Two plasma-source builders want a portable two-axis pipe cutting and bevelling machine to sell with their own source and torch. It sits on the pipe and takes the torch round it and along it from a laptop program, for saddles, mitres and weld preps. Their customers are pipe shops and site crews with 3, 4, 6 and 8 in pipe to ASME B36.10M. Much of that pipe is already in place, so the machine has to go on anywhere along it. One person lifts it on and fastens it, and it must stay put while they do. Keep it under 22 kg without the torch, and short enough for a 1 m site chest.

It carries up to 3 kg of torch and lead. The torch is fixed: 35 mm barrel, 6 mm wide rack of 0.8 module, pitch line 20.7 mm from the barrel's axis. We need a full turn with some overlap, 320 mm of travel along the pipe, cutting speeds up to 2,200 mm/min, and bevels to 37.5° either way, set by hand. Nozzle height should stay within 1 mm each way over a turn. It works among sparks and grinding dust. Power is an ordinary 115 or 230 V outlet, 200 W at most. The stop button must kill the motion and the torch start without losing position, and in a power cut the torch has to stay where it is. The source takes a dry start contact and returns an arc signal.

We expect about 100 a year, and I'd like parts and labour under €4,000 without the torch. We're a small machine and sheet-metal shop that buys in what it can't make. No single piece can carry more than about €3,000 of its own tooling, and one fitter builds each machine at a bench.

The designer's answer:

**Getting round a pipe with no free end**

The largest pipe is 219.1 mm and may be fixed at both ends, so whatever carries the torch round it must open. A hinged ring in two halves would do that, but its joints would cross the drive on every turn, and one person would have to close it under the pipe. A wheeled trolley that crawls round would have to fit a 44 mm radius as well as a 110 mm one, and would wander along the pipe. I choose a saddle that sits on top, with an open ring gear turning on it. The ring's gap is 240 mm, which leaves 10 mm each side of 8 in pipe, or 5 with the ring parked 8° round. The price is stiffness, since an open ring bends more than a closed one.

The ring has 250 teeth of module 1.5, a 292 mm bore and 12 mm thickness. It is cut from 6061 plate, milled, hobbed and hard anodised. Each roller would drop off the ring's end when the gap passed and have to climb back on, so it slides on the saddle's land, with a lip held in a groove of a cap ring. The running faces are 1 mm bronze-filled PTFE, bonded on. They run dry, so there is no grease to hold dust, and can be renewed. At 3.6 rpm they slide at only 2π × 0.146 m × 3.6/60 = 0.055 m/s.

One pinion would lose the ring at the gap too. I use two of 20 teeth, 59 ring teeth or 85° apart, more than the gap takes, so one always drives. A roller chain links them to a 30:1 worm reducer. The whole ratio is 30 × 17/26 × 250/20 = 245.

I estimate that weight and liner friction ask at most 49 N m with 3 kg at full reach. A NEMA 23 stepper giving 0.6 N m at 880 rpm yields 0.6 × 245 × 0.45 = 66 N m, so I rate the axis at 60, with 95 peak. At the peak one pinion pushes 95/0.1875 = 507 N, and the ring's teeth see about 507/(12 × 1.5 × 0.47) = 60 MPa. The chain carries about 440 N of its 640. The worm holds the arm without power, which saves a brake, and a batteryless absolute encoder keeps the angle.

If the motor or its drive dies with the gap away from the bottom, the ring must still come round, or the machine could leave only over the pipe's end, which built-in pipe hasn't got. The worm's far end is therefore led out of the reducer, and a 5 mm hexagon key 200 mm long turns it through a plugged hole in the cover's side. From the end of the orbit that takes 190/360 × 245 = 129 turns, at no more than 49/(245 × 0.45) = 0.44 N m.

**Sitting still, then holding on**

The machine must rest on the pipe before it is fastened, with the arm hanging out in front. I measure x forward from the ring's front face. Feet behind the ring alone would let it tip, so a nose of the saddle reaches through the cap ring and puts the front feet at x = 40; the rear pair is at -155. Parked with the carriage at the root, the centre of mass lies at least 13 mm behind the front feet by my estimate.

The saddle is sand cast in A356 aluminium. Milled from solid it would start as a block of about 388 × 220 × 261 mm, or 60 kg. In iron it would weigh 2.7 times as much and break the 22 kg limit. A pattern's price has still to be set against the tooling limit, and the casting gets 1.5° of draft on flange and nose. Track, land and front foot seats are milled in one set-up.

Adjustable feet would have to be set equal four times at each change of pipe. Each pipe size gets four fixed spacers instead, 7.65 to 72.75 mm long, turned from hexagon bar with hardened points.

A webbing strap would burn, so a link chain goes under the pipe. A cam lever squeezes a 200 N/mm spring by 7 mm, which gives the same 1,400 N every time; the chain is good for 1,600. On 8 in pipe that presses the saddle down with about 2,400 N, and 88 mm behind the front feet this holds 210 N m. At full reach with 3 kg the machine wants to tip by 22.6 kg × 9.81 × 0.050 m = 11 N m.

**Along the pipe**

The arm is a 60 × 80 × 3 mm aluminium tube with its front milled open, so the back and top shield the slide. Profile rails and a ball screw would be stiffer, but they cost more and their ball tracks don't like grinding dust. Two 16 mm hardened rods with dry polymer bushes are enough: one rod alone, simply supported over 406 mm, sags 0.06 mm under 30 N. A 12 × 5 lead screw gives 0.35 N m × 2π/0.005 × 0.4 = 176 N at 500 rpm, against 150 rated, and its friction holds the carriage on level pipe. The drive cover leaves no room for a motor at the root, so it goes at the far end, in line. The 1 m chest allows that without a folded belt drive.

The tube alone would hang from a slim ring. A 10 mm stay runs from under its far end to a foot of the root bracket, which also doubles the ring there. Left and right threads set the arm parallel to the pipe.

The cover's handle is up to 87 mm behind the centre of mass, and by it alone the machine would hang nose-down. A second one stands on the tube's top at x = 180 and takes 19.6 × 87/240 = 7 kg of the lift. The carriage passes 2 mm below the tube's top wall, so the handle's M5 screws are countersunk into it from inside.

The torch holder clamps on a 20 mm bar for the bevel, with stops at 45° each way. A knob and a 17-tooth pinion move the torch 43 mm a turn.

**Wires and boxes**

Drive cover and control box are 2 mm 5052, laser cut, bent and welded, which needs no dies of their own. The box's lid closes on a foam gasket. Inside are a 24 V, 200 W supply, two motion modules and an interface board. The stop button drops two relays in series that cut both motors and the torch start; module logic and encoder stay live. The arm's cable and torch lead hang in a loop and unwind as the machine runs back, so there is no slip ring.

The fitter bonds the liners and mills the flat ones, lays the ring in and shims the cap ring for end play. Gear bracket, bulkhead with reducer, and chain follow, then box and cover. The arm is built on the bench and bolts to the ring with six screws and two dowels; the stay's post then clamps the bracket's foot. In service, three jack screws take up the drive chain.

**What it meets and what it doesn't**

- Pipe sizes: met, with four sets of spacers. It goes on anywhere along the pipe.
- One person: missed. Parked on level pipe it doesn't tip forwards, by the estimate above, but only the feet's friction keeps it from sliding round the pipe until the chain is on. With a hand on each handle, one person lifts it level. After a power cut with the carriage out, it must be held while the chain is released, which takes up to 11/0.14 = 79 N at the arm's handle. A switchable magnet must hold the saddle until the chain is on. Its mount has to be worked out, as the gap between saddle and pipe changes by 65 mm from 8 to 3 in, and its pull is to be tested on painted pipe. A key on the slide motor's rear shaft must bring the carriage in before the chain comes off. The model that follows has none of the changes named here and below, and they hold up its release.
- Mass: met by the model, 19.6 kg; the changes have to stay within the 2.4 kg left. Length: met, about 890 mm with the arm's plug, and some 20 more with the slide's encoder.
- Turn: met, 380°. Travel: met with the torch upright, 356 mm against 320.
- Speed: met along the pipe (2,500 mm/min) and round 8 in pipe (π × 219.1 × 3.6 = 2,480). Missed round smaller pipe: 1,900, 1,290 and 1,000 mm/min on 6, 4 and 3 in. Reaching 2,200 on 3 in takes 7.9 rpm, where the same motor power leaves about 30 N m of the 49 needed. The orbit needs a servo motor and drive, sized for the rated 60 because the changes load the arm further: 60/(245 × 0.45) = 0.54 N m at 1,940 rpm. Their draw has to be worked out against the 200 W.
- Bevel: met at 37.5° both ways on 8 and 6 in pipe, which take at most 103 of the rack's 128 mm. On 4 and 3 in pipe the holder must go on upside down to point the nozzle away from the saddle. To point it back at the saddle the carriage must first run out, so the root end of the travel is lost. On 8 in pipe the nozzle stands 124 mm further back and the saddle's nose leaves at most 279 mm, a miss that grows on smaller pipe. A longer arm must be worked out against the 1 m chest, or the buyers asked if less will do.
- Nozzle height: missed at full reach. I estimate 0.2 mm each way at the root and 0.7 to 1.0 at full reach with 3 kg, which leaves 0.3 mm or nothing, and nothing follows the pipe's surface. Pipe that isn't round takes what is left, so the torch needs a sprung holder with a roller on the pipe. Where the roller can run, clear of the cut and at every bevel, has to be worked out.
- Stop: met for motion, torch start and the orbit's position. Missed for the slide's position: it has no encoder and may coast when cut off on the move, so it has to home again. It needs an absolute encoder too, with the motor's shaft led through it for the key, a longer end cover, and more poles in the arm's plug.
- Power cut: met on level pipe. The worm is self-locking, the height pinion has 0.7 N m of friction against the torch's 0.2, and nothing pushes the carriage, though the slide has to home again. On sloping pipe the lead screw holds only if its efficiency is under 0.5; the 0.4 is assumed, so this is to be tested with 3 kg, and may call for a brake.
- Supply: met for the voltage, 100 to 240 V. The draw is in doubt: the servo's 0.54 N m at 1,940 rpm is 110 W, and slide and logic take 2.5 A × 24 V = 60 W. That is 170 W before losses, so a power limit shared by both axes has to be worked out.
- Torch, load and source signals: met. Barrel and rack fit the holder, 60 N m covers the 49, and the interface board has the start contact and the arc input. The laptop's lead is there too, but the program for saddles, mitres and weld preps has still to be written.
- Sparks and dust: to be tested. The box is closed, but the slide is open at the front and has no bellows, and the ring's track and teeth are open. Bellows and track wipers have to be worked out.
- Cost, with the saddle's pattern: not costed. Parts and the fitter's hours must be priced against the €4,000, and the pattern against the €3,000, before release. The cast saddle, plain liners, round rods and bent sheet serve it.

Two weak spots remain. On 3 in pipe I expect the clamp to resist about 53 N m of turning, and only if the points bite. The motor is therefore held to 60 N m on 3 and 4 in pipe, of which the liners take at least 8. 52 against 53 is no margin, so on these two sizes a second chain must draw down the saddle's rear with another 1,400 N. From lugs on the rails it pulls at about 28° to the vertical instead of 58°, which brings the hold without any bite from 23 to 23 × (1 + cos 28°/cos 58°) = 61 N m; the saddle has to be checked for its pull, and the rear points for how deep they sink. On 6 and 8 in pipe, which hold 58 and 87 N m without bite, the motor must be kept to 60 as well, as its peak of 95 less the liners' 8 is 87. And the orbit's key works through the reducer and the drive chain: if one of these fails with the gap away from the bottom, the machine must come off over the pipe's end. On built-in pipe the cover has to come off and the drive chain be opened, so that the ring can be turned by hand. That also frees the arm to swing down, so it must be held by its handle meanwhile.

design.py (build123d, millimetres) builds the pieces and their assembly, and ends with product, the parts list, where each made piece names the folder of its shop programs. Its other words: bodies: what moves as one, the first standing still; joins: how the copies of a body hold; joints: a tree, each at 0 in the pose drawn; after: joints that move first; loose: taken away before the rest moves; stops: copies that meet at the end of a range; couples: gears, screws, belts and cables; followers: pushed along until they touch; springs: their two ends; cables: drawn only; order: each copy with the way it comes from, and how far; show: about six seconds of the product at work; stands: false if it is held, hung or bolted down; mounted: what a wall, door or bench holds; comes_out: pulls right out; beside: lies by the product; yearly: how many are made in a year; spec: the ratings, loads, sizes and flows of such a product; drives: what moves each axis; tools: tool points with their payload; unit: two parts of one bought reducer or screw; tolerances: datums, sizes and fits that matter, by piece. Part 1 of 4:

FILE: design.py
"""Two-axis CNC pipe cutting and bevelling machine on a saddle, for 3 to 8 in pipe."""
import functools
from math import acos, asin, atan2, cos, degrees, hypot, pi, radians, sin, sqrt, tan
from typing import NamedTuple

from build123d import *


# x runs along the pipe from the ring gear's front face; y and z are measured from the pipe's axis.
# Angles round the pipe count from the top toward +y.
X, Y, Z = Vector(1, 0, 0), Vector(0, 1, 0), Vector(0, 0, 1)
SIDES = (-1, 1)
AXIS_HEIGHT = 650

# Pipe: 8 in schedule 40, its end cut to fit a larger pipe at a slant
PIPE_D, PIPE_WALL, PIPE_REAR = 219.1, 8.2, -720
SMALLER_PIPES = {6: 168.3, 4: 114.3, 3: 88.9}  # ASME B36.10M; each has its set of spacers
FISHMOUTH_R, FISHMOUTH_X, FISHMOUTH_SLANT = 184, 265, 41

# Ring gear and its track
MODULE, RING_TEETH, PINION_TEETH, RING_BACKLASH, PINION_BACKLASH = 1.5, 250, 20, 0.15, 0.1  # the coats leave 0.17, enough for 0.24 off the centres
RING_W, RING_GAP, RING_TIP_CORNER, RING_TIP_LEAD = 12, 240, 3, 1
TRACK_R, TRACK_PLAY, END_PLAY = 146, 0.1, 0.04  # each way, of which the hard coat takes 0.025
LIP_R, LIP_H, LIP_LEAD, LIP_PLAY = 153, 5, 3, 0.6
LINER, LINER_SHEET, BOND, THRUST_LINER_R, CAP_LINER_R = 1, 1.5, 0.15, 168, 160.5
THRUST_SPAN, CAP_SPAN, TRACK_SPAN, GROOVE_SPAN = 122, 124, 121, 126  # each liner reaches the ends of the horns
RING_PITCH_R = MODULE * RING_TEETH / 2
RING_TIP_R = RING_PITCH_R + MODULE
RING_BOLT_R, ROOT_BOLT_ANGLES, ROOT_DOWEL_ANGLES, STAY_ANGLE = 173, range(-16, 65, 16), (-8, 56), 86

# Cap ring
CAP_R, CAP_BORE_R, CAP_FRONT, CAP_EDGE = 161, 128, 11, 1.5
MOUTH, HORN_Z = 246, -92
CAP_BOLT_R, CAP_BOLT_ANGLES, CAP_DOWEL_ANGLES = 137, (-108, -54, 0, 54, 108), (-81, 81)
CAP_SHIM, SHIM_R, SHIM_DOWEL_HOLE = 0.5, 144, 5.5

# Saddle
FLANGE_R, FLANGE_REAR, PAD_X, SADDLE_BORE_R, DRAFT = 169, -24, -26, 128, 1.5
WING = ((100, 131), (194, 131), (194, 121), (157, 100), (159, 76), (179, 50), (179, 24), (163, 0), (140, 0))
SHELL_REAR, SHELL_R, SHELL_TAPER, CAST_FILLET, CAST_PLAY = -170, 141, 3, 2.5, 2
NOSE_END, NOSE_SPAN, NOSE_OUTER_R, NOSE_CORNER = 50, 50, 127, 4
ARCH_R, RAIL_ANGLE, RAIL_W, RAIL_R = 112.5, 35, 28, 146
SEAT_R, SEAT_L, SEAT_W, SEAT_CORNER = 117, 25, 36, 8.5
SPACER_X, SPACER_SHOULDER, SPACER_STUD = (40, -155), 11, 8.5
POINT_FLAT, POINT_H, POINT_BITE = 0.4, 1.5, 0.2  # a cone of 90 degrees, at 52 HRC
PIPE_DROP = POINT_BITE / cos(radians(RAIL_ANGLE))  # the pipe is drawn before the points have sunk into it
INSERT_D, INSERT_L, INSERT_SUNK = 12, 8, 0.2  # solid thread insert M8 in M12 x 1.5
SPARES_AT, SPARES_PITCH = (-400, -340), 22
WING_SCREW_X, WING_SCREW_Y = -18.5, 185  # a screw on the tip of each wing
PAD_R, PAD_RIM, PAD_SPAN, LUG_D = 150, 166.5, 43, 26
LUG_Y, LUG_Z = 160, 36
FIXTURE_R, FIXTURE_ANGLES = 158, (-115, -62, 62, 115)  # sunk holes by which the casting is held on the mill

# Chain, latch and spring
CHAIN_X, CHAIN_WIRE, CHAIN_PITCH, CHAIN_INSIDE, CHAIN_LINKS, LINK_PLAY = -48, 5, 21, 9, 19, 0.2
HOOK_NECK, HOOK_SHOULDER, HOOK_FOOT, KEEPER = (8, 5.6), 11.5, 10, (15, 5.3, 1.2)
SWIVEL_D, SWIVEL_JOURNAL, SWIVEL_GROOVE, SWIVEL_SCREW_X, SWIVEL_FLAT, SWIVEL_SEAT = 25, (16, 12.5), (13, 4.15), -18, 4, 26
DRAW_D, DRAW_L, DRAW_HOLE = 8, 140, 8.5
CLAW_T, CLAW_WALL, CLAW_BACK, CLAW_OPENING, CLAW_BOSS, CLAW_SEAT_R, CLAW_SLOT = 18, 8, 11, 48, 10, 3, 5.6
SPRING_WIRE, SPRING_OD, SPRING_COILS, SPRING_L, SPRING_FREE = 5, 25, 4, 42, 49  # 200 N a mm, 1,400 N
SLEEVE_FLANGE, SLEEVE_SPIGOT = (28, 4), (14.5, 24)
CAM_R, CAM_THROW, CAM_PAST, LATCH_OPEN = 20, 8.5, 10, 150  # shut, the cam stands 10 degrees past centre
LATCH_W, LATCH_SLOT, LATCH_L, LATCH_GRIP, LATCH_TOE_R = 24, 14, 150, (19, 27), 9
SET_LINE_W, SET_LINE_DEPTH = 1, 0.3
TRUNNION_D, TRUNNION_FLAT = 16, 5

# Orbit drive
PINION_SPAN = 59  # ring teeth between the pinions, more than the gap takes
PINION_ANGLE = 180 * PINION_SPAN / RING_TEETH
PINION_CENTRES = MODULE * (RING_TEETH + PINION_TEETH) / 2
PINION_W, PINION_COLLAR_D, PINION_REAR, CLIP_GROOVE = 13, 16, -70, (11.5, 1.3)
BEARING_FLANGE, FLAT_L, FLAT_DEPTH = (30.5, 1.5), 11, 0.8
BRACKET_T, BRACKET_ARCH_R, BRACKET_BOSS_R, BRACKET_TOP = 20, 149, 20, 201
BRACKET_REAR = PAD_X - BRACKET_T
BRACKET_BOLT_R, BRACKET_BOLT_ANGLES, BRACKET_DOWEL_ANGLES = 160, (-38, -24, 24, 38), (-31, 31)
DRIVE_X, DRIVE_LINKS, ROLLER_PITCH, ROLLER_D, ROLLER_W, PLATE_H, PLATES_T = -53.5, 120, 6.35, 3.3, 3.2, 5.8, 1.6  # roller chain ANSI 25
SPROCKET_TEETH, DRIVE_TEETH, IDLER_TEETH, DRIVE_Z = 17, 26, 15, 236
SPROCKET_W, HUB_WALL, HUB_END, HUB_SCREW, CLAMP_SCREW_R = 2.8, 7, 13.5, 9, 9.5
IDLER_FRONT, IDLER_COLLAR, IDLER_GROOVE, JACK_X, JACK_L = -14, (20, 3), (9.6, 1.3), -34, 25
IDLER_Z, IDLER_SLOT, WRAP_Y, WRAP_Z, WRAP_SLOT = 180, (179, 188), 48, 224.4, (211, 226)  # the idlers with a new chain, and the ends of their travel
TOWER_W, TOWER_TOP = 24, 240
WORM_RATIO, WORM_CENTRES, REDUCER_W, REDUCER_FLANGE_Y = 30, 30, 58, 56
REDUCER_SPIGOT, REDUCER_BOLTS, REDUCER_SHAFT = 47, 46, 14
WORM_END, WORM_KEY, KEY_HOLE = (9, 100), 5, 12  # the worm's far end, which a key turns through the cover's side
FRAME_POSTS = ((-150, 192), (-40, 159), (40, 159), (150, 192))
COVER_POST_Y, COVER_POST_Z, COVER_WASHER = 97, 181, (17, 2.75)
NEMA, NEMA_BOLTS, NEMA_PILOT, NEMA_SHAFT, NEMA_FLANGE = 56.4, 47.14, 38.1, 6.35, 5  # NEMA 23
ORBIT_MOTOR_L, SLIDE_MOTOR_L, MOTOR_SHAFT_L, ENCODER, MOTOR_PLUG = 56, 39, 15, (40, 20), (16, 12, 8)

# Drive cover and handle
SHEET, BEND_R = 2, 2
SETBACK = SHEET + BEND_R
COVER_FRONT, COVER_REAR, COVER_HALF, COVER_BOTTOM, COVER_TOP, COVER_SLOPE, COVER_ARCH_R = 3, -122, 200, 139, 290, 36, 185
BULKHEAD_T, SEAM = 4, 0.5
BULKHEAD_FRONT = COVER_REAR + BULKHEAD_T
HANDLE_D, HANDLE_X, ARM_HANDLE_X, HANDLE_SPAN, HANDLE_H, HANDLE_BEND = 16, -60, 180, 127, 53, 24
HANDLE_BLOCK_T, HANDLE_BLOCK_LEG = 12, 24
GUARD_TOP, GUARD_SLOPE, GUARD_W, GUARD_SCREWS, GUARD_NOTCH, GUARD_TONGUE = 141, 13, 104, (36, 82), 32, 55  # across it, from the cover's side inward

# Control box
BOX_REAR, BOX_HALF, BOX_BOTTOM, BOX_TOP, LID_LIP = -280, 173, 168, 263, 14
GASKET_T, GASKET_GAP, LEDGE, LID_RAIL = 3, 2, 15, (8, 14)
BOX_FLOOR, BOX_RIM, BOX_FRONT = BOX_BOTTOM + SHEET, BOX_TOP - SHEET - GASKET_GAP, COVER_REAR - SETBACK
BOX_EAR, BOX_SCREW_Y, BOX_SCREW_Z, LID_FRONT_Y = 195, 186, (184, 242), (47, 142)
RAIL_SCREW_X, LID_REAR_Y, LID_SCREW_EDGE = (-240, -157), (90, 116, 142), 10.2
DRIVER_X, DRIVER_Z, DRIVER_SCREWS = -183, 222, 52
FAR_DRIVER_X, DRIVER_SIZE, DRIVER_SOCKET_Z = -213, (70, 38, 30), 214  # the far module stands back from the gland, to give its plug room
MOTOR_SOCKET, SUPPLY_SOCKET, SOCKET_WALL, SOCKET_KEY, PLUG_NOSE, PLUG_BODY = (3, 30, 12), (5, 22, 10), 1.5, 2.5, 7, 12  # a socket's height, width and thickness
INLET_X, INLET_Z, INLET_D = -255, 220, 27
STOP_AT, RESET_AT, BUTTON_HOLE = (-250, -56), (-250, 10), 22.3  # 22 mm panel buttons
YELLOW_AT, YELLOW_D, GREY_AT, GREY_D = (-263, -154), 9, (-263, 154), 5
BUSHING_WALL, GLAND_Y, GLAND_D, GLAND_ROOM = 3, 156, 12, 20
FUSE_AT, SWITCH_AT, SWITCH_HOLE = (-112, 226), (-112, 192), (19.2, 12.9)
EARTH_AT, BOND_AT, LID_EARTH_AT = (-232, -136), (-228, -72), (-170, -84)
SUPPLY_X, SUPPLY_SIZE, SUPPLY_SCREWS = -160, (55, 194, 26), (40, 170)
WALL_PLUG_AT, WALL_PLUG = (-560, -300), (32, 36, 26)
SPLITTER_AT, SPLITTER, LAPTOP_PLUG, PLASMA_PLUG, BRANCH = (-330, 180), (24, 36, 12), (18, 42, 10), (28, 55), (120, 35)
FILTER_AT, FILTER_SIZE, FILTER_SCREWS = (-192, -118), (44, 28, 22), 30
BOARD_AT, BOARD_SIZE, BOARD_CORNER, BOARD_T, BOARD_SCREWS, BOARD_LIFT = (-228, 24), (120, 76), 3, 1.6, (110, 66), 8

# Arm
ARM_Y, ARM_Z, ARM_DEPTH, ARM_H, ARM_WALL, ARM_CORNER = 74, 219, 60, 80, 3, 2
ARM_FRONT, ARM_BACK, ARM_TOP, ARM_BOTTOM = ARM_Y - ARM_DEPTH / 2, ARM_Y + ARM_DEPTH / 2, ARM_Z + ARM_H / 2, ARM_Z - ARM_H / 2
ROOT_PAD, ROOT_FACE, ROOT_ARCH_R, ROOT_PAD_R, ROOT_TOE_ANGLE, ROOT_SHOULDER_Y = 6.5, 15, 163, 183, -21, 24
FOOT_R, FOOT_END, FOOT_FILLET, FOOT_STUD = 182, 92, 15, 26
ROOT_BLOCK_END, WINDOW_END, WINDOW_CORNER, ARM_END = 31, 410, 5.5, 462
MOTOR_BLOCK_X, MOTOR_FACE, BLOCK_PLAY = 437, 477, 0.5
BLOCK_LEAD = 0.8
BLOCK_SCREW_Y, BLOCK_SCREW_Z, BACK_SCREW_X, COUPLING_SCREW_X = 19, 13, 447, (455, 469)
ROD_D, ROD_SPACING, ROD_CHAMFER = 16, 46, 0.8
ROD_ROOT, ROD_END, FLOAT_X, PILOT_DEPTH, COUPLING_X, COUPLING_SIZE = 13, 449, 441, 2, 450, (19, 24)
SCREW_D, LEAD, TRAVEL, SLIDE_POSE = 12, 5, 356, 11
SENSOR_X, SENSOR_Z, SENSOR_SIZE, SENSOR_SCREWS, SENSOR_SPIGOT = 32, 250, (27, 6, 10), (13, 21), (2.9, 6)
CONDUIT_Y, CONDUIT_D, CONDUIT_BORE, CONDUIT_SEAT, CONDUIT_PLAY = 97.5, 4, 3, 10, 0.5
END_COVER_X, END_TOP_X, END_BOTTOM_X, END_SCREW_X, END_SCREW_Z, END_TOP_SCREW_X = 533, 458, 480, (420, 456), 31.5, 469
SOCKET_Y, SOCKET_Z, SOCKET_D, SOCKET_STUB = 70, 238, 20, 5
STAY_D, STAY_POST_H, STAY_EYE, STAY_SHIM, STAY_POST_AT = 10, 22.5, 16, 0.5, (469.5, 64)
ROD_END_W, ROD_END_L, STAY_THREAD = 9, 30, 15  # rod end SI 6

# Carriage, torch holder and torch
CARRIAGE_X, CARRIAGE_L, CARRIAGE_FACE, CARRIAGE_PLATE, CARRIAGE_BOTTOM, CARRIAGE_TOP = 44, 46, 30, 9, 176, 262
CARRIAGE_END = CARRIAGE_X + CARRIAGE_L
CARRIAGE_BODY, CARRIAGE_H, CARRIAGE_NECK = (51, 94), 70, 18
BUSH_D, BUSH_L, NUT_D, NUT_FLANGE, NUT_SCREW_Y = 18, 15, 18, (36, 20, 4), 13
LEVEL_X, LEVEL_Z, LEVEL_SIZE, LEVEL_SCREWS = 66, 233, (24, 45, 7.5), ((-7, 0), (-7, -15))
BAR_X, BAR_Z, BAR_D, BAR_FRONT, BAR_COLLAR_D, EAR_R = 74, 288, 20, -13, 28, 14
BAR_SPIGOT_D, BAR_SPIGOT_L, BAR_DOWEL_R, PIN_D = 14, 2.5, 10.5, 4
BEVEL, BEVEL_PIN_R, BEVEL_SLOT = 45, 13.2, (6, 3.5)
BEVEL_SWEEP = BEVEL - degrees((BEVEL_SLOT[0] - PIN_D) / 2 / BEVEL_PIN_R)
TORCH_X, TORCH_D, TORCH_TIP, BARREL_Z, NOZZLE_D = 108, 35, 114.5, (160, 442), 25  # 1 3/8 in machine torch
BOOT_Z, BOOT_R, BOOT_BEND, BOOT_WAY = 466, 110, 30, Vector(1, -1, 0).normalized()
RACK_MODULE, RACK_W, RACK_PITCH_R, RACK_Z, HEIGHT_TEETH, RACK_BACKLASH = 0.8, 6, 20.7, (247, 424), 17, 0.05
TICK_Z, TICK_PITCH, TICKS, TICK_ANGLE = 320, 7.5, 6, -28
KNOB_X, KNOB_Z = TORCH_X + RACK_PITCH_R + RACK_MODULE * HEIGHT_TEETH / 2, 289
HOLDER_LEFT, CLAMP_Y, CLAMP_H, SLEEVE_R, SLEEVE_H, NOSE_R, SLIT, LEVER_X = 52, (-12, 14), 36, 22, 46, 14.5, 1.5, 58.5
BAR_BOSS_D, BAR_BOSS_H, RECESS_END = 28, 4, 83
HEIGHT_BORE, HEIGHT_JOURNAL, HEIGHT_FACE, HEIGHT_SHANK, HEIGHT_COLLAR, LOCK_L = 16, 10, 8, 10, 20, 8
KNOB_D, KNOB_FRONT, KNOB_HUB, KNOB_PIN_Y = 58, -66, -42, -48

GRIP = 0.02  # holes for dowels and bearings are this much under size, and slip holes for dowels this much over
DOWEL_SLOT, DOWEL_POSITION = 1, 0.04  # how much longer than wide a dowel's slot is, and the zone of a dowel's hole where both are round
PITCH = {3: 0.5, 4: 0.7, 5: 0.8, 6: 1, 8: 1.25, INSERT_D: 1.5}  # ISO threads, coarse but for the last
CLEARANCE = {3: 3.4, 4: 4.5, 5: 5.5, 6: 6.6, 8: 9}
ACROSS_BENDS = {3: 4, 4: 5, 5: 6.5}  # wider holes, for screws whose place depends on a bend
CLINCH = {3: (4.2, 6.3, 1.5), 4: (5.4, 7.9, 2), 5: (6.4, 8.7, 2)}  # shank, body, height
POST_AF, STUD_D, STUD_L, STUD_RELIEF = 14, 8, 11.5, (6.2, 2.5)  # spacers, posts and the chain's hook share one hexagon bar and one stud, which is shorter on the spacers
BEARINGS = {"608": (8, 12.5, 22, 7), "6001": (12, 17.1, 28, 8), "6900": (10, 13.8, 22, 6)}  # bore, inner ring, outside, width
BASE = (Align.CENTER, Align.CENTER, Align.MIN)
HANGING = (Align.CENTER, Align.CENTER, Align.MAX)


# ---------------------------------------------------------------- features

def polar(r, angle):
    return r * sin(radians(angle)), r * cos(radians(angle))


def radial(angle):
    return Vector(0, *polar(1, angle))


def across(x):
    """The plane square to the pipe at x; a sketch on it is drawn in y and z."""
    return Plane.YZ.offset(x)


def front(y):
    """The plane at y that faces the operator; a sketch on it is drawn in x and z."""
    return Plane.XZ.offset(-y)


def box(xs, ys, zs, mode=Mode.ADD):
    with Locations((sum(xs) / 2, sum(ys) / 2, sum(zs) / 2)):
        Box(abs(xs[1] - xs[0]), abs(ys[1] - ys[0]), abs(zs[1] - zs[0]), mode=mode)


def rect(us, vs, mode=Mode.ADD):
    with Locations((sum(us) / 2, sum(vs) / 2)):
        Rectangle(abs(us[1] - us[0]), abs(vs[1] - vs[0]), mode=mode)


def rod(d, start, way, length, mode=Mode.ADD):
    with Locations(Plane(start, z_dir=way)):
        Cylinder(d / 2, length, align=BASE, mode=mode)


def turned(*profile, mode=Mode.ADD):
    """Revolves a profile of (diameter, z) about z."""
    with BuildSketch(Plane.XZ) as section:
        Polygon(*[(d / 2, z) for d, z in profile], align=None)
    revolve(section.sketch.faces(), Axis.Z, mode=mode)


def hexagon(af, z0, z1, mode=Mode.ADD):
    with BuildSketch(Plane.XY.offset(z0)) as section:
        RegularPolygon(af / 2, 6, major_radius=False)
    extrude(section.sketch, z1 - z0, mode=mode)


def corners(sketch, test):
    return [v for v in sketch.vertices() if test(v.X, v.Y)]


def nearest(sketch, points):
    return [sketch.vertices().sort_by_distance((*p, 0))[0] for p in points]


class Hollow(NamedTuple):
    """A round hole. kind: drill, tap, ream, bore or mouth; at: the middle of its mouth; out: the way the mouth looks; lead: its chamfer."""
    kind: str
    at: Vector
    out: Vector
    d: float
    depth: float
    through: bool = False
    lead: float = 0

    @property
    def pilot(self):
        """Diameter and depth of the drill that goes first."""
        if self.kind == "tap":
            return round(self.d - PITCH[self.d] + 0.01, 1), self.depth + 2 * PITCH[self.d]
        if self.kind == "ream":
            return round(self.d - (0.2 if self.d < 13 else 0.5), 1), self.depth + 0.5
        return self.d, self.depth


def tapped(d, at, out, depth, through=False):
    return Hollow("tap", Vector(at), out, d, depth, through)


def drilled(d, at, out, depth, through=True):
    return Hollow("drill", Vector(at), out, d, depth, through)


def sunk(d, at, out, depth):
    """For a countersunk screw ISO 10642."""
    return Hollow("drill", Vector(at), out, CLEARANCE[d], depth, True, (2.24 * d - CLEARANCE[d]) / 2)


def reamed(d, at, out, depth, through=False):
    return Hollow("ream", Vector(at), out, d, depth, through, 0.4)


def bored(d, at, out, depth, through=False, lead=0.5):
    return Hollow("bore", Vector(at), out, d, depth, through, lead)


def far_mouth(h):
    """The lead-in at the other end of a through bore."""
    return Hollow("mouth", h.at - h.out * h.depth, -h.out, h.d, 2 * h.lead, True, h.lead)


def hole_tool(h):
    mouth = [(0, 0), (h.d + 2 * h.lead, 0), (h.d, -h.lead)] if h.lead else [(0, 0), (h.d, 0)]
    d, depth = h.pilot
    if h.through or h.kind == "bore":
        floor = [(h.d, -h.depth), (0, -h.depth)]
    else:
        floor = [(h.d, -h.depth), (d, -h.depth)] * (d < h.d) + [(d, -depth), (0, -depth - 0.3 * d)]
    with BuildPart() as tool:
        turned(*mouth, *floor)
    return Plane(h.at, z_dir=h.out) * tool.part


def cut_holes(holes):
    add([hole_tool(h) for h in holes], mode=Mode.SUBTRACT)


def round_and_pilot(first, second):
    """Of a stiff piece's two seats for dowels, the first is reamed, and the second is drilled for its slot."""
    return first, drilled(second.pilot[0], second.at, second.out, second.pilot[1], False)


def slot_outline(first, second, wider=0):
    """The second dowel's slot points at the first dowel"""
    with BuildSketch(Plane(second.at, x_dir=second.at - first.at, z_dir=second.out)) as slot:
        SlotCenterToCenter(DOWEL_SLOT, second.d + 2 * wider)
    return slot.sketch


def cut_slot(first, second):
    extrude(slot_outline(first, second), second.depth, dir=-second.out, mode=Mode.SUBTRACT)
    extrude(slot_outline(first, second, second.lead), -second.lead, taper=45, mode=Mode.SUBTRACT)


class Flange(NamedTuple):
    """A wall bent up from a sheet. a to b: where the bend begins, at half the thickness; out: away from the panel; up: the way it rises;
    length: flat beyond the bend; wings: how far the wall reaches past a and b; corner: radius at its free corners."""
    a: Vector
    b: Vector
    out: Vector
    up: Vector
    length: float
    angle: float = 90
    wings: tuple = (0, 0)
    corner: tuple = (0, 0)

    @property
    def way(self):
        return self.out * cos(radians(self.angle)) + self.up * sin(radians(self.angle))

    @property
    def inward(self):
        return self.up * cos(radians(self.angle)) - self.out * sin(radians(self.angle))

    @property
    def root(self):
        """From the beginning of the bend to its end."""
        return (self.up - self.inward) * (BEND_R + SHEET / 2)

    @property
    def wall(self):
        """The flat part, as a face at half the thickness."""
        along = (self.b - self.a).normalized()
        a, b = self.a + self.root - along * self.wings[0], self.b + self.root + along * self.wings[1]
        tips = [p + self.way * self.length for p in (a, b)]
        face = Face(Wire.make_polygon([a, b, tips[1], tips[0]]))
        for tip, r in zip(tips, self.corner):
            if r:
                face = face.fillet_2d(r, [face.vertices().sort_by_distance(tip)[0]])
        return face


def bend_up(flanges):
    for f in flanges:
        half = f.up * (SHEET / 2)
        edge = Face(Wire.make_polygon([f.a - half, f.b - half, f.b + half, f.a + half]))
        revolve(edge, Axis(f.a + f.up * (BEND_R + SHEET / 2), f.out.cross(f.up)), f.angle)
        extrude(Pos(f.inward * (-SHEET / 2)) * f.wall, SHEET, dir=f.inward)


def spur_gear(module, teeth, backlash):
    """Involute teeth of 20 degrees, the first on +x."""
    r, pressure = module * teeth / 2, radians(20)
    base, root, tip = r * cos(pressure), r - 1.25 * module, r + module
    half = lambda at: (pi * module / 2 - backlash) / (2 * r) + tan(pressure) - pressure - (tan(acos(min(base / at, 1))) - acos(min(base / at, 1)))
    point = lambda at, k, side: (at * cos(2 * pi * k / teeth + side * half(at)), at * sin(2 * pi * k / teeth + side * half(at)))
    with BuildSketch() as gear:
        if root > base + module:  # a large wheel's flanks are as good as straight
            Polygon(*[point(at, k, side) for k in range(teeth) for at, side in ((root, -1), (tip, -1), (tip, 1), (root, 1))], align=None)
        else:
            with BuildLine():
                for k in range(teeth):
                    Polyline(point(base, k - 1, 1), point(root, k - 1, 1), point(root, k, -1), point(base, k, -1))
                    Line(point(tip, k, -1), point(tip, k, 1))
                    for side in SIDES:
                        ThreePointArc(point(base, k, side), point(r, k, side), point(tip, k, side))
            make_face()
    return gear.sketch


# ---------------------------------------------------------------- saddle, ring and cap

PINIONS = [polar(PINION_CENTRES, s * PINION_ANGLE) for s in SIDES]
LAND_REAR, LAND_FRONT, CAP_REAR = -RING_W - END_PLAY, 0, CAP_SHIM
BED = LINER + BOND  # a liner and its glue line
THRUST_X, CAP_BED_X, LAND_R, GROOVE_R = LAND_REAR - BED, END_PLAY + BED, TRACK_R - TRACK_PLAY - BED, LIP_R + TRACK_PLAY + BED  # the liners' beds
HOOK_AT, SWIVEL_AT = (Vector(PAD_X, s * LUG_Y, LUG_Z) for s in SIDES)
SPACER_SEATS = [tapped(INSERT_D, X * x + radial(s * RAIL_ANGLE) * SEAT_R, -radial(s * RAIL_ANGLE), depth, through)
                for x, depth, through in zip(SPACER_X, (NOSE_OUTER_R - SEAT_R, SPACER_STUD + 2), (True, False)) for s in SIDES]
FIXTURE_HOLES = [drilled(d, (THRUST_X, *polar(FIXTURE_R, a)), X, depth, d < 10) for a in FIXTURE_ANGLES for d, depth in ((CLEARANCE[6], THRUST_X - FLANGE_REAR), (14, 4.5))]
WING_HOLES = [tapped(4, (WING_SCREW_X, s * WING_SCREW_Y, WING[0][1] - (WING_SCREW_X - FLANGE_REAR) * tan(radians(DRAFT))), Z.rotate(Axis.Y, DRAFT), 10) for s in SIDES]
SADDLE_HOLES = [
    *[tapped(6, (LAND_FRONT, *polar(CAP_BOLT_R, a)), X, 13) for a in CAP_BOLT_ANGLES],
    *[reamed(5 - GRIP, (LAND_FRONT, *polar(CAP_BOLT_R, a)), X, 9) for a in CAP_DOWEL_ANGLES],
    *[tapped(6, (PAD_X, *polar(BRACKET_BOLT_R, a)), -X, THRUST_X - PAD_X, True) for a in BRACKET_BOLT_ANGLES],
    *[reamed(5 - GRIP, (THRUST_X, *polar(BRACKET_BOLT_R, a)), X, THRUST_X - PAD_X, True) for a in BRACKET_DOWEL_ANGLES],  # reamed with the track
    tapped(STUD_D, HOOK_AT, -X, THRUST_X - PAD_X, True),
    reamed(SWIVEL_JOURNAL[0], SWIVEL_AT, -X, THRUST_X - PAD_X, True),
    tapped(4, (SWIVEL_SCREW_X, WING[5][0], LUG_Z), Y, WING[5][0] - LUG_Y - SWIVEL_GROOVE[0] / 2, True),
    *WING_HOLES, *SPACER_SEATS]


def open_mouth():
    rect((-MOUTH / 2, MOUTH / 2), (-RING_TIP_R, 0), Mode.SUBTRACT)
    rect((-RING_TIP_R, RING_TIP_R), (-RING_TIP_R, HORN_Z), Mode.SUBTRACT)


def sector(r0, r1, a0, a1):
    with BuildSketch() as band:
        with BuildLine():
            for r in (r0, r1):
                ThreePointArc(polar(r, a0), polar(r, (a0 + a1) / 2), polar(r, a1))
            for a in (a0, a1):
                Line(polar(r0, a), polar(r1, a))
        make_face()
    return band.sketch


def on_rails(r):
    return [Rot(0, 0, s * RAIL_ANGLE) * Pos(0, r) for s in SIDES]


def shell_section(outside, inside):
    """The shell over the pipe with its two rails, thinner by the draft on either side"""
    low, high = ARCH_R + inside, RAIL_R - outside
    with BuildSketch() as section:
        add(sector(SADDLE_BORE_R + inside, SHELL_R - outside, -RAIL_ANGLE, RAIL_ANGLE))
        with Locations(*on_rails((low + high) / 2)):
            Rectangle(RAIL_W - 2 * outside, high - low)
        fillet(section.vertices(), CAST_FILLET)
    return section.sketch


def saddle_arch():
    """It follows the pipe under the nose, and widens from there into the mouth. With the nose, this web lets the chain's pull close the horns by only 0.13, which the open ring follows"""
    beyond = (MOUTH / 2 - ARCH_R) / (1 - sin(radians(NOSE_SPAN)))
    waist = -beyond * cos(radians(NOSE_SPAN))
    with BuildSketch() as arch:
        with BuildLine():
            ThreePointArc(*[polar(ARCH_R, a) for a in (-NOSE_SPAN, 0, NOSE_SPAN)])
            for s in SIDES:
                RadiusArc(polar(ARCH_R, s * NOSE_SPAN), (s * MOUTH / 2, waist), s * (ARCH_R + beyond))
            Polyline((-MOUTH / 2, waist), (-MOUTH / 2, HORN_Z), (MOUTH / 2, HORN_Z), (MOUTH / 2, waist))
        make_face()
    return arch.sketch


def saddle_flange(stock):
    """It stands on the parting at z = 0."""
    with BuildPart() as flange:
        with BuildSketch() as outline:
            Circle(FLANGE_R)
            Polygon(*WING[::-1], align=None)
            Polygon(*[(-y, z) for y, z in WING], align=None)
            add(saddle_arch(), mode=Mode.SUBTRACT)
            rect((-FLANGE_R, FLANGE_R), (-FLANGE_R, HORN_Z), Mode.SUBTRACT)
            fillet(nearest(outline, [(s * y, z) for y, z in WING[1:3] for s in SIDES]), 4)
            fillet(nearest(outline, [(s * y, z) for y, z in WING[3:7] for s in SIDES]), 15)
        extrude(amount=LAND_FRONT + stock - FLANGE_REAR, taper=DRAFT)
    return flange.part


def saddle_nose(stock):
    """It reaches out through the cap ring, and carries the front spacers; the parting is z = 0."""
    length = NOSE_END + stock - FLANGE_REAR
    lean = length * tan(radians(DRAFT))
    with BuildPart() as nose:
        turned((2 * ARCH_R, 0), (2 * NOSE_OUTER_R, 0), (2 * (NOSE_OUTER_R - lean), length), (2 * (ARCH_R + lean), length))
        with BuildSketch():
            Polygon((0, 0), *[polar(2 * NOSE_OUTER_R, a) for a in (NOSE_SPAN, -NOSE_SPAN)], align=None)
        extrude(amount=length, taper=DRAFT, mode=Mode.INTERSECT)
        fillet([e for e in nose.edges() if e.bounding_box().size.Z > length / 2], NOSE_CORNER)
    return nose.part


def saddle_casting(stock=0.0):
    """The saddle without its holes; stock lies on the faces that are machined. It parts at the flange's rear."""
    with BuildPart() as casting:
        for half in (saddle_flange(stock), saddle_nose(stock)):
            add(across(FLANGE_REAR) * half)
        with BuildSketch() as track:
            root, face = LAND_R + stock * 1.2, THRUST_X + stock
            Polygon((face, root), (face + 2 * RING_W, root - 2 * RING_W * tan(radians(DRAFT)) * bool(stock)), (face + 2 * RING_W, 2 * FLANGE_R), (face, 2 * FLANGE_R), align=None)
            if stock:
                fillet(nearest(track, [(face, root)]), stock)
        revolve(axis=Axis.X, mode=Mode.SUBTRACT)
        flare = FLANGE_REAR - PAD_X
        with BuildSketch(across(PAD_X)) as pads:  # for the gear bracket, the hook and the swivel
            add(sector(PAD_R, PAD_RIM, -PAD_SPAN, PAD_SPAN))
            fillet(pads.vertices(), CAST_FILLET)
            with Locations(*[(s * LUG_Y, LUG_Z) for s in SIDES]):
                Circle(LUG_D / 2)
        extrude(amount=flare, dir=X, taper=-45)
        if stock:
            extrude(across(PAD_X) * pads.sketch_local, stock, dir=-X, taper=2 * DRAFT)
        loft([across(x) * shell_section(*taper) for x, *taper in ((FLANGE_REAR, -CAST_FILLET, 0), (FLANGE_REAR - 2 * CAST_FILLET, 0, 0.1), (SHELL_REAR, SHELL_TAPER, SHELL_TAPER))], ruled=True)
    return casting.part


def spacer_seats():
    with BuildSketch() as seats:
        with Locations(*on_rails(SEAT_R - SEAT_L / 2)):
            RectangleRounded(SEAT_W, SEAT_L, SEAT_CORNER)
    return seats.sketch


def make_saddle():
    with BuildPart() as saddle:
        add(saddle_casting())
        for x, way in ((NOSE_END, -X), (SHELL_REAR, X)):
            extrude(across(x) * spacer_seats(), SEAT_L, dir=way, mode=Mode.SUBTRACT)
        cut_holes(FIXTURE_HOLES + SADDLE_HOLES)
    return saddle.part


# The ring runs dry on four liners of bronze-filled PTFE, etched on the back, and renewed when they are worn. Glass beads in their epoxy keep the glue lines at 0.15.
# The two flat liners are bonded thick and then milled to size from the faces that saddle and cap are bolted by. Foils are peeled off the shim under the cap, or laid in,
# until the coated ring has 0.02 to 0.05 of end play, and again as the liners wear. The two tapes are ground to 0.02, and leave 0.05 to 0.2 across the coated lip.

def liner(inside, outside, x, length, span):
    with BuildPart() as band:
        extrude(across(x) * sector(inside, outside, -span, span), length, dir=X)
    return band.part


def make_thrust_liner():
    """Behind the ring, on the saddle's flange"""
    return liner(TRACK_R, THRUST_LINER_R, THRUST_X + BOND, LINER, THRUST_SPAN)


def make_cap_liner():
    """Before the ring, on the cap's rim"""
    return liner(GROOVE_R, CAP_LINER_R, END_PLAY, LINER, CAP_SPAN)


def make_track_liner():
    """Under the ring's bore"""
    return liner(LAND_R + BOND, LAND_R + BED, -RING_W, RING_W, TRACK_SPAN)


def make_groove_liner():
    """Over the ring's lip"""
    return liner(GROOVE_R - BED, GROOVE_R - BOND, LIP_PLAY, LIP_H, GROOVE_SPAN)


RING_HOLES = [
    *[tapped(6, (0, *polar(RING_BOLT_R, a)), X, RING_W, True) for a in ROOT_BOLT_ANGLES],
    *[tapped(STUD_D, (0, *polar(RING_BOLT_R, s * STAY_ANGLE)), X, RING_W, True) for s in SIDES],
    *[reamed(5 - GRIP, (0, *polar(RING_BOLT_R, a)), X, 8) for a in ROOT_DOWEL_ANGLES]]


def ring_outline():
    with BuildSketch() as outline:
        Circle(RING_TIP_R)
        Circle(TRACK_R, mode=Mode.SUBTRACT)
        rect((-RING_GAP / 2, RING_GAP / 2), (-2 * RING_TIP_R, 0), Mode.SUBTRACT)
        fillet(corners(outline, lambda y, z: z < -1), RING_TIP_CORNER)
    return outline.sketch


def ring_lip():
    """It runs in the cap ring's groove; its round ends lead in."""
    end = 180 - degrees(asin(RING_GAP / 2 / TRACK_R)) - LIP_LEAD
    with BuildSketch() as lip:
        add(sector(TRACK_R, LIP_R, -end, end))
        fillet(corners(lip, lambda y, z: z < -1), LIP_LEAD)
    return lip.sketch


def make_ring_gear():
    with BuildPart() as ring:
        with BuildSketch(across(-RING_W)):
            add(ring_outline())
            add(spur_gear(MODULE, RING_TEETH, RING_BACKLASH), rotation=90, mode=Mode.INTERSECT)
        extrude(amount=RING_W)
        with BuildSketch():  # chamfers lead the tips back into the track
            with Locations(*[(x, s * RING_GAP / 2) for x in (-RING_W, 0) for s in SIDES]):
                RegularPolygon(RING_TIP_LEAD, 4)
        extrude(amount=-RING_TIP_R, mode=Mode.SUBTRACT)
        extrude(across(0) * ring_lip(), LIP_H, dir=X)
        cut_holes(RING_HOLES)
    return ring.part


CAP_HOLES = [
    *[drilled(CLEARANCE[6], (CAP_FRONT, *polar(CAP_BOLT_R, a)), X, CAP_FRONT - CAP_REAR) for a in CAP_BOLT_ANGLES],
    *[reamed(5 + GRIP, (CAP_REAR, *polar(CAP_BOLT_R, a)), -X, 6.5) for a in CAP_DOWEL_ANGLES]]


def cap_outline(outside=CAP_R):
    with BuildSketch() as outline:
        Circle(outside)
        Circle(CAP_BORE_R, mode=Mode.SUBTRACT)
        open_mouth()
    return outline.sketch


def make_cap_ring():
    with BuildPart() as cap:
        extrude(across(CAP_REAR) * cap_outline(), CAP_FRONT - CAP_REAR)
        fillet([e for e in cap.edges().group_by(Axis.X)[-1].filter_by(GeomType.CIRCLE) if e.radius > CAP_BORE_R + 1], CAP_EDGE)
        for outside, floor in ((GROOVE_R, LIP_H + LIP_PLAY), (2 * CAP_R, CAP_BED_X)):  # the groove for the ring's lip, and the liner's bed
            with BuildSketch(across(CAP_REAR)):
                Circle(outside)
                Circle(LAND_R, mode=Mode.SUBTRACT)
            extrude(amount=floor - CAP_REAR, mode=Mode.SUBTRACT)
        cut_holes(CAP_HOLES)
    return cap.part


def make_cap_shim():
    """Laminated of foils of 0.025, and drawn at its usual thickness"""
    with BuildPart() as shim:
        with BuildSketch(across(LAND_FRONT)):
            add(cap_outline(SHIM_R))
            for d, angles in ((CLEARANCE[6], CAP_BOLT_ANGLES), (SHIM_DOWEL_HOLE, CAP_DOWEL_ANGLES)):
                with Locations(*[polar(CAP_BOLT_R, a) for a in angles]):
                    Circle(d / 2, mode=Mode.SUBTRACT)
        extrude(amount=CAP_SHIM)
    return shim.part


def stud_profile(length):
    return [(0, -length), (STUD_RELIEF[0], -length), (STUD_D, 0.9 - length), (STUD_D, -STUD_RELIEF[1]), (STUD_RELIEF[0], -STUD_RELIEF[1]), (STUD_RELIEF[0], 0)]


def coned(length, tip):
    """The head of a post that ends in a cone of 90 degrees."""
    return [(2 * POST_AF, length - POST_AF + tip / 2), (tip, length)]


def hexagon_post(*head, holes=(), stud=STUD_L):
    """Its stud lies below z = 0; head: the profile above it, down to the axis."""
    with BuildPart() as post:
        turned(*stud_profile(stud), (2 * POST_AF, 0), *head)
        hexagon(POST_AF, -stud, max(z for _, z in head), Mode.INTERSECT)
        if holes:
            cut_holes(holes)
    return post.part


def spacer_length(pipe):
    return SEAT_R - pipe / 2 + POINT_BITE


def spacer_head(length):
    shoulder = length - POINT_H
    return [*coned(shoulder, SPACER_SHOULDER), (POINT_FLAT + 2 * POINT_H, shoulder), (POINT_FLAT, length), (0, length)]


def spacer_for(pipe):
    """Four centre the saddle on that pipe, and their hardened points sink through its paint and scale"""
    return hexagon_post(*spacer_head(spacer_length(pipe)), stud=SPACER_STUD)


def make_spacer():
    return spacer_for(PIPE_D)


def make_spacer_six():
    return spacer_for(SMALLER_PIPES[6])


def make_spacer_four():
    return spacer_for(SMALLER_PIPES[4])


def make_spacer_three():
    return spacer_for(SMALLER_PIPES[3])


def make_pipe():
    with BuildPart() as pipe:
        with BuildSketch(across(PIPE_REAR)):
            Circle(PIPE_D / 2)
            Circle(PIPE_D / 2 - PIPE_WALL, mode=Mode.SUBTRACT)
        extrude(amount=FISHMOUTH_X + FISHMOUTH_R - PIPE_REAR)
        slant = Vector(*polar(1, FISHMOUTH_SLANT), 0)
        rod(2 * FISHMOUTH_R, X * (FISHMOUTH_X + FISHMOUTH_R / slant.Y) - slant * 3 * PIPE_D, slant, 6 * PIPE_D, Mode.SUBTRACT)
    return pipe.part


# ---------------------------------------------------------------- chain and latch

# The chain's first link is captive on the hook. The 19th, 17th, 15th or 14th drops into the claw on 8, 6, 4 or 3 in pipe. The claw is spun along the draw screw by the 9 mm
# that they differ, and the screw is trimmed by its key until the line on the shut lever is level with the spring's seat: the cam then squeezes the spring by 7 mm.
# The chain's 1,400 N press the saddle down with 2,400 N on 8 in pipe and 1,500 on 3 in. That is 210 and 130 N m about the front spacers, against the 11 by which 3 kg at full reach tip it.
# Turning, the arm's weight asks 22 N m with 3 kg. The spacers' points sink 0.1 to 0.2 into the pipe and hold like a friction of 0.5, the chain with 0.15:
# 195, 132, 75 and 53 N m on 8, 6, 4 and 3 in pipe; with 0.15 throughout it would be 87, 58, 32 and 23.
# On 4 and 3 in pipe the orbit's module gives no more than the rated 60 N m, of which the liners take 8 or more, so a snagged lead stalls the motor before the saddle turns.
# The machine homes and parks with the carriage at the root and the orbit at 8 degrees on 8 in pipe, which then passes between the ring's tip and the saddle's horn,
# and at 17 degrees on smaller pipe. Its centre of mass then lies 13 mm or more behind the front spacers and within 18 mm of their middle, 5 on the smaller pipe,
# so it sits on the pipe unchained. If the power fails with the carriage out, it is held by the arm's handle while the latch is opened.

SWIVEL_L = PAD_X - CHAIN_X + SWIVEL_SEAT / 2
CAM_AT = Vector(*polar(CAM_THROW, 90 + CAM_PAST))
LATCH_RISE = SWIVEL_FLAT + SPRING_L + SLEEVE_FLANGE[1] + CAM_R + CAM_AT.X  # from the swivel to the trunnion


def chain_path():
    """Where the links bear on each other, from the hook under the pipe, and the way on to the swivel."""
    r = hypot(PIPE_D / 2 + PIPE_DROP + CHAIN_INSIDE / 2 + CHAIN_WIRE, CHAIN_PITCH / 2)
    hook, swivel = (Vector(0, p.Y, p.Z) for p in (HOOK_AT, SWIVEL_AT))
    off = degrees(atan2(swivel.Y, swivel.Z) + acos(r / swivel.length))
    first, last = (radial(-off) * r - hook).normalized(), (swivel - radial(off) * r).normalized()
    run, wrap = (radial(-off) * r - hook).length, radians(360 - 2 * off) * r
    spots = [k * CHAIN_PITCH - HOOK_NECK[0] / 2 + LINK_PLAY for k in range(CHAIN_LINKS + 1)]
    return [X * CHAIN_X + (hook + first * s if s < run else radial(-off - degrees((s - run) / r)) * r if s < run + wrap else radial(off) * r + last * (s - run - wrap)) for s in spots], last


CHAIN_JOINTS, DRAW_WAY = chain_path()
LINK_R = CHAIN_INSIDE / 2 + CHAIN_WIRE
CLAW_AT = CHAIN_JOINTS[-2] + DRAW_WAY * (LINK_R - sqrt(LINK_R ** 2 - CLAW_SLOT ** 2 / 4) - CHAIN_WIRE - LINK_PLAY)  # the last link's end bears on both edges of the slot
SPRING_FOOT = Vector(CHAIN_X, LUG_Y, LUG_Z) + DRAW_WAY * SWIVEL_FLAT
LATCH_PIVOT = Vector(CHAIN_X, LUG_Y, LUG_Z) + DRAW_WAY * LATCH_RISE


def make_chain():
    with BuildPart() as link:
        straight = CHAIN_PITCH - CHAIN_INSIDE + 2 * LINK_PLAY
        with BuildLine() as centre:
            r = (CHAIN_INSIDE + CHAIN_WIRE) / 2
            for s in SIDES:
                Line((-straight / 2, s * r), (straight / 2, s * r))
                ThreePointArc((s * straight / 2, -r), (s * (straight / 2 + r), 0), (s * straight / 2, r))
        with BuildSketch(Plane((0, r, 0), z_dir=X)):
            Circle(CHAIN_WIRE / 2)
        sweep(path=centre.wire())
    with BuildPart() as chain:
        spans = [(a, b, (b - a).normalized()) for a, b in zip(CHAIN_JOINTS, CHAIN_JOINTS[1:])]
        with Locations(*[Plane((a + b) / 2, x_dir=way, z_dir=way.cross(X) if k % 2 else X) for k, (a, b, way) in enumerate(spans)]):
            add(link.part)
        with Locations(*[Plane(a, z_dir=way) for a, _, way in spans[1:]]):
            Box(1.5, 1.5, 2.4)
    return chain.part


NECK_FOOT = PAD_X - CHAIN_X - HOOK_NECK[1] / 2
HOOK_L = NECK_FOOT + HOOK_NECK[1]
HOOK_PROFILE = [(2 * POST_AF, HOOK_FOOT), (POST_AF, HOOK_FOOT), (HOOK_SHOULDER, NECK_FOOT), (HOOK_NECK[0], NECK_FOOT), (HOOK_NECK[0], HOOK_L - 0.3), (HOOK_NECK[0] - 0.6, HOOK_L), (0, HOOK_L)]
HOOK_HOLES = [tapped(5, Z * HOOK_L, Z, 11)]


def make_chain_hook():
    """A washer on its end keeps the link on its neck."""
    return hexagon_post(*HOOK_PROFILE, holes=HOOK_HOLES)


SWIVEL_GROOVE_Z = [PAD_X - SWIVEL_SCREW_X + s * SWIVEL_GROOVE[1] / 2 for s in SIDES]
SWIVEL_PROFILE = [(0, -SWIVEL_JOURNAL[1]), (SWIVEL_JOURNAL[0] - 1, -SWIVEL_JOURNAL[1]), (SWIVEL_JOURNAL[0] - 0.05, 0.5 - SWIVEL_JOURNAL[1]),
                  (SWIVEL_JOURNAL[0] - 0.05, SWIVEL_GROOVE_Z[0]), *[(SWIVEL_GROOVE[0], z) for z in SWIVEL_GROOVE_Z], (SWIVEL_JOURNAL[0] - 0.05, SWIVEL_GROOVE_Z[1]),
                  (SWIVEL_JOURNAL[0] - 0.05, 0), (SWIVEL_D, 0), (SWIVEL_D, SWIVEL_L - 1), (SWIVEL_D - 2, SWIVEL_L), (0, SWIVEL_L)]
SWIVEL_HOLES = [drilled(DRAW_HOLE, (SWIVEL_FLAT, 0, PAD_X - CHAIN_X), X, SWIVEL_FLAT + SWIVEL_D / 2)]


def make_swivel():
    """Seats the spring, and turns in its lug until the draw screw points along the chain; its set screw is backed off a quarter turn"""
    with BuildPart() as swivel:
        turned(*SWIVEL_PROFILE)
        box((SWIVEL_FLAT, SWIVEL_D), (-SWIVEL_D, SWIVEL_D), (SWIVEL_L - SWIVEL_SEAT, SWIVEL_L), Mode.SUBTRACT)
        cut_holes(SWIVEL_HOLES)
    return swivel.part


def make_chain_spring():
    with BuildPart() as spring:
        add(tube(SPRING_OD, SPRING_OD - 2 * SPRING_WIRE, SPRING_L))
    return spring.part


SLEEVE_PROFILE = [(DRAW_D + 0.2, -SLEEVE_SPIGOT[1]), (SLEEVE_SPIGOT[0] - 1.6, -SLEEVE_SPIGOT[1]), (SLEEVE_SPIGOT[0], 0.8 - SLEEVE_SPIGOT[1]), (SLEEVE_SPIGOT[0], 0),
                  (SLEEVE_FLANGE[0], 0), SLEEVE_FLANGE, (DRAW_D + 0.2, SLEEVE_FLANGE[1])]


def make_thrust_sleeve():
    """Slides on the draw screw, between cam and spring"""
    return revolved(*SLEEVE_PROFILE)


LATCH_SEAT = bored(TRUNNION_D, (0, 0, LATCH_W / 2), Z, LATCH_W, True)
LATCH_HOLES = [LATCH_SEAT, far_mouth(LATCH_SEAT)]
LATCH_SLOT_FLOOR = LATCH_GRIP[0] - 3
SET_LINE_X = LATCH_RISE - SWIVEL_FLAT  # level with the spring's seat when the chain has its pull


def latch_outline():
    """About the trunnion, x toward the chain. The heel falls away from the sleeve, and the toe stops on the swivel."""
    near, far = LATCH_GRIP
    heel = CAM_AT + Vector(*polar(CAM_R, 85))
    corner, back, toe = (heel.X - (near - heel.Y) * tan(radians(5)), near), CAM_AT.X - CAM_R, (LATCH_RISE, SWIVEL_D / 2 + LATCH_TOE_R)
    with BuildSketch() as outline:
        with Locations(toe):
            Circle(LATCH_TOE_R)
        rect((0, LATCH_L), (far, 2 * far), Mode.SUBTRACT)
        Polygon((back, CAM_AT.Y), (heel.X, heel.Y), corner, (LATCH_L, near), (LATCH_L, far), (back, far), align=None)
        with Locations(CAM_AT):
            Circle(CAM_R)
        fillet(nearest(outline, [corner, *[(toe[0] + s * LATCH_TOE_R, near) for s in SIDES]]), 5.5)
        fillet(nearest(outline, [(back, far)]), 12)
        fillet(nearest(outline, [(LATCH_L, near), (LATCH_L, far)]), 3)
    return outline.sketch

def make_latch_lever():
    with BuildPart() as lever:
        extrude(latch_outline(), LATCH_W / 2, both=True)
        box((-2 * CAM_R, 2 * CAM_R), (-2 * CAM_R, LATCH_SLOT_FLOOR), (-LATCH_SLOT / 2, LATCH_SLOT / 2), Mode.SUBTRACT)
        box([SET_LINE_X + s * SET_LINE_W / 2 for s in SIDES], (0, LATCH_GRIP[1]), (-LATCH_W / 2, SET_LINE_DEPTH - LATCH_W / 2), Mode.SUBTRACT)
        cut_holes(LATCH_HOLES)
    return lever.part


TRUNNION_PROFILE = [(0, -LATCH_W / 2), (TRUNNION_D - 1, -LATCH_W / 2), (TRUNNION_D - 0.06, 0.5 - LATCH_W / 2), (TRUNNION_D - 0.06, LATCH_W / 2 - 0.5), (TRUNNION_D - 1, LATCH_W / 2), (0, LATCH_W / 2)]
TRUNNION_HOLES = [drilled(DRAW_HOLE, X * TRUNNION_FLAT, X, TRUNNION_FLAT + TRUNNION_D / 2), tapped(5, Z * -LATCH_W / 2, -Z, LATCH_W / 2 - DRAW_D / 3, True)]


def make_trunnion():
    """The draw screw's head bears on its flat"""
    with BuildPart() as trunnion:
        turned(*TRUNNION_PROFILE)
        box((TRUNNION_FLAT, TRUNNION_D), (-TRUNNION_D, TRUNNION_D), (-LATCH_SLOT / 2, LATCH_SLOT / 2), Mode.SUBTRACT)
        cut_holes(TRUNNION_HOLES)
    return trunnion.part


CLAW_TOP, CLAW_SLOT_END, CLAW_SLOT_TOP = CLAW_OPENING + CLAW_BOSS, LINK_R + 1, 2 * CHAIN_WIRE + 2
CLAW_HOLES = [tapped(DRAW_D, Y * CLAW_TOP, Y, CLAW_BOSS, True)]


def claw_outline():
    """y points up the draw screw from the bottom of the link's seat."""
    with BuildSketch() as outline:
        rect((-CLAW_WALL, CLAW_BACK + CLAW_WALL), (-CLAW_WALL, CLAW_TOP))
        rect((-CLAW_WALL, CLAW_BACK), (CLAW_SEAT_R, CLAW_OPENING), Mode.SUBTRACT)
        fillet(corners(outline, lambda x, y: x > 0), 3.5)
        fillet(corners(outline, lambda x, y: x < 0), 1.5)
        with Locations((0, CLAW_SEAT_R)):
            Circle(CLAW_SEAT_R, mode=Mode.SUBTRACT)
    return outline.sketch


def make_chain_claw():
    """One link lies edgewise in its slot, and the next sits crosswise behind its lips; the chain's tail hangs out of its open side"""
    with BuildPart() as claw:
        extrude(claw_outline(), CLAW_T / 2, both=True)
        with BuildSketch(front(CLAW_SLOT_TOP)):
            SlotOverall(2 * CLAW_SLOT_END, CLAW_SLOT)
            rect((-CLAW_WALL, 0), (-CLAW_SLOT / 2, CLAW_SLOT / 2))
        extrude(amount=CLAW_SLOT_TOP + CLAW_WALL, mode=Mode.SUBTRACT)
        cut_holes(CLAW_HOLES)
    return claw.part


# ---------------------------------------------------------------- orbit drive

COVER_POSTS = [(s * COVER_POST_Y, COVER_POST_Z) for s in SIDES]
FRAME_POST_L, COVER_POST_L = BRACKET_REAR - BULKHEAD_FRONT, COVER_FRONT - SHEET - PAD_X
WORM_AT = Vector(BULKHEAD_FRONT + REDUCER_W / 2, REDUCER_FLANGE_Y, DRIVE_Z - WORM_CENTRES)
NEMA_HOLES = [(u * NEMA_BOLTS / 2, v * NEMA_BOLTS / 2) for u in SIDES for v in SIDES]
REDUCER_HOLES = [(u * REDUCER_BOLTS / 2, DRIVE_Z + v * REDUCER_BOLTS / 2) for u in SIDES for v in SIDES]
PINION_SEATS = [bored(BEARINGS["6001"][2] - GRIP, (PAD_X, *p), X, BRACKET_T, True) for p in PINIONS]
FRONT_BEARING_X, REAR_BEARING_X = PAD_X + BEARING_FLANGE[1], BRACKET_REAR - BEARING_FLANGE[1]  # their outer faces; each stops on its flange
BEARING_FACES = [(Vector(x, *p), way) for p in PINIONS for x, way in ((FRONT_BEARING_X, -X), (REAR_BEARING_X, X))]
BEARING_SPACER_L = FRONT_BEARING_X - REAR_BEARING_X - 2 * BEARINGS["6001"][3]
IDLER_D = BEARINGS["6900"][0]
IDLERS = [(0, IDLER_Z), *[(s * WRAP_Y, WRAP_Z) for s in SIDES]]
GUARD_X = (BRACKET_REAR + PAD_X) / 2


def under_drive(side, inward, x=0.0):
    """A point on a guard's upper face, that far from its outer edge."""
    return Vector(x, side * (COVER_HALF - SHEET - 1 - inward * cos(radians(GUARD_SLOPE))), GUARD_TOP - inward * sin(radians(GUARD_SLOPE)))


GUARD_HOLES = [tapped(4, under_drive(s, u, GUARD_X), -radial(-s * GUARD_SLOPE), 9.5) for s in SIDES for u in GUARD_SCREWS]
BRACKET_DOWELS = [reamed(5 + GRIP, (PAD_X, *polar(BRACKET_BOLT_R, a)), X, 9) for a in BRACKET_DOWEL_ANGLES]
BRACKET_HOLES = [
    *GUARD_HOLES, *PINION_SEATS, *map(far_mouth, PINION_SEATS),
    *[drilled(CLEARANCE[6], (PAD_X, *polar(BRACKET_BOLT_R, a)), X, BRACKET_T) for a in BRACKET_BOLT_ANGLES],
    *round_and_pilot(*BRACKET_DOWELS),
    *[tapped(STUD_D, (PAD_X, *p), X, STUD_L + 2) for p in COVER_POSTS],
    *[tapped(STUD_D, (BRACKET_REAR, *p), -X, STUD_L + 2) for p in FRAME_POSTS],
    *[tapped(4, (JACK_X, s * WRAP_Y, TOWER_TOP), Z, TOWER_TOP - WRAP_SLOT[1] - IDLER_D / 2 + 1, True) for s in SIDES],
    drilled(CLEARANCE[4], (JACK_X, 0, BRACKET_TOP), Z, BRACKET_TOP - IDLER_SLOT[1])]


def idler_slots():
    with BuildSketch() as slots:
        for (y, _), (low, high) in zip(IDLERS, (IDLER_SLOT, WRAP_SLOT, WRAP_SLOT)):
            with Locations((y, (low + high) / 2)):
                SlotCenterToCenter(high - low, IDLER_D + 0.2, rotation=90)
    return slots.sketch


def make_gear_bracket():
    """Carries both pinions, the idlers, the posts and the guards"""
    (y, z), (ear_y, ear_z), tower = PINIONS[1], FRAME_POSTS[-1], WRAP_Y + TOWER_W / 2
    half = [*[tuple(under_drive(1, u))[1:] for u in (GUARD_W + 10, GUARD_SCREWS[0] - 10)], (ear_y + 9, ear_z + 9), (ear_y - 12, ear_z + 9), (y - 12, z + BRACKET_BOSS_R + 5),
            (COVER_POST_Y + 8, COVER_POST_Z + 9), (tower + 8, COVER_POST_Z + 9),
            (tower, TOWER_TOP), (tower - TOWER_W, TOWER_TOP), (tower - TOWER_W - 6, BRACKET_TOP)]
    with BuildPart() as bracket:
        with BuildSketch(across(BRACKET_REAR)) as outline:
            Polygon(*half, *[(-u, v) for u, v in half[::-1]], align=None)
            Circle(BRACKET_ARCH_R, mode=Mode.SUBTRACT)
            fillet(nearest(outline, [(s * half[1][0], half[1][1]) for s in SIDES]), 3)
            fillet(nearest(outline, [(s * u, v) for u, v in half[2:] for s in SIDES]), 8.5)
            add(idler_slots(), mode=Mode.SUBTRACT)
        extrude(amount=BRACKET_T)
        cut_holes(BRACKET_HOLES)
        cut_slot(*BRACKET_DOWELS)
    return bracket.part


JOURNAL_D = BEARINGS["6001"][0]
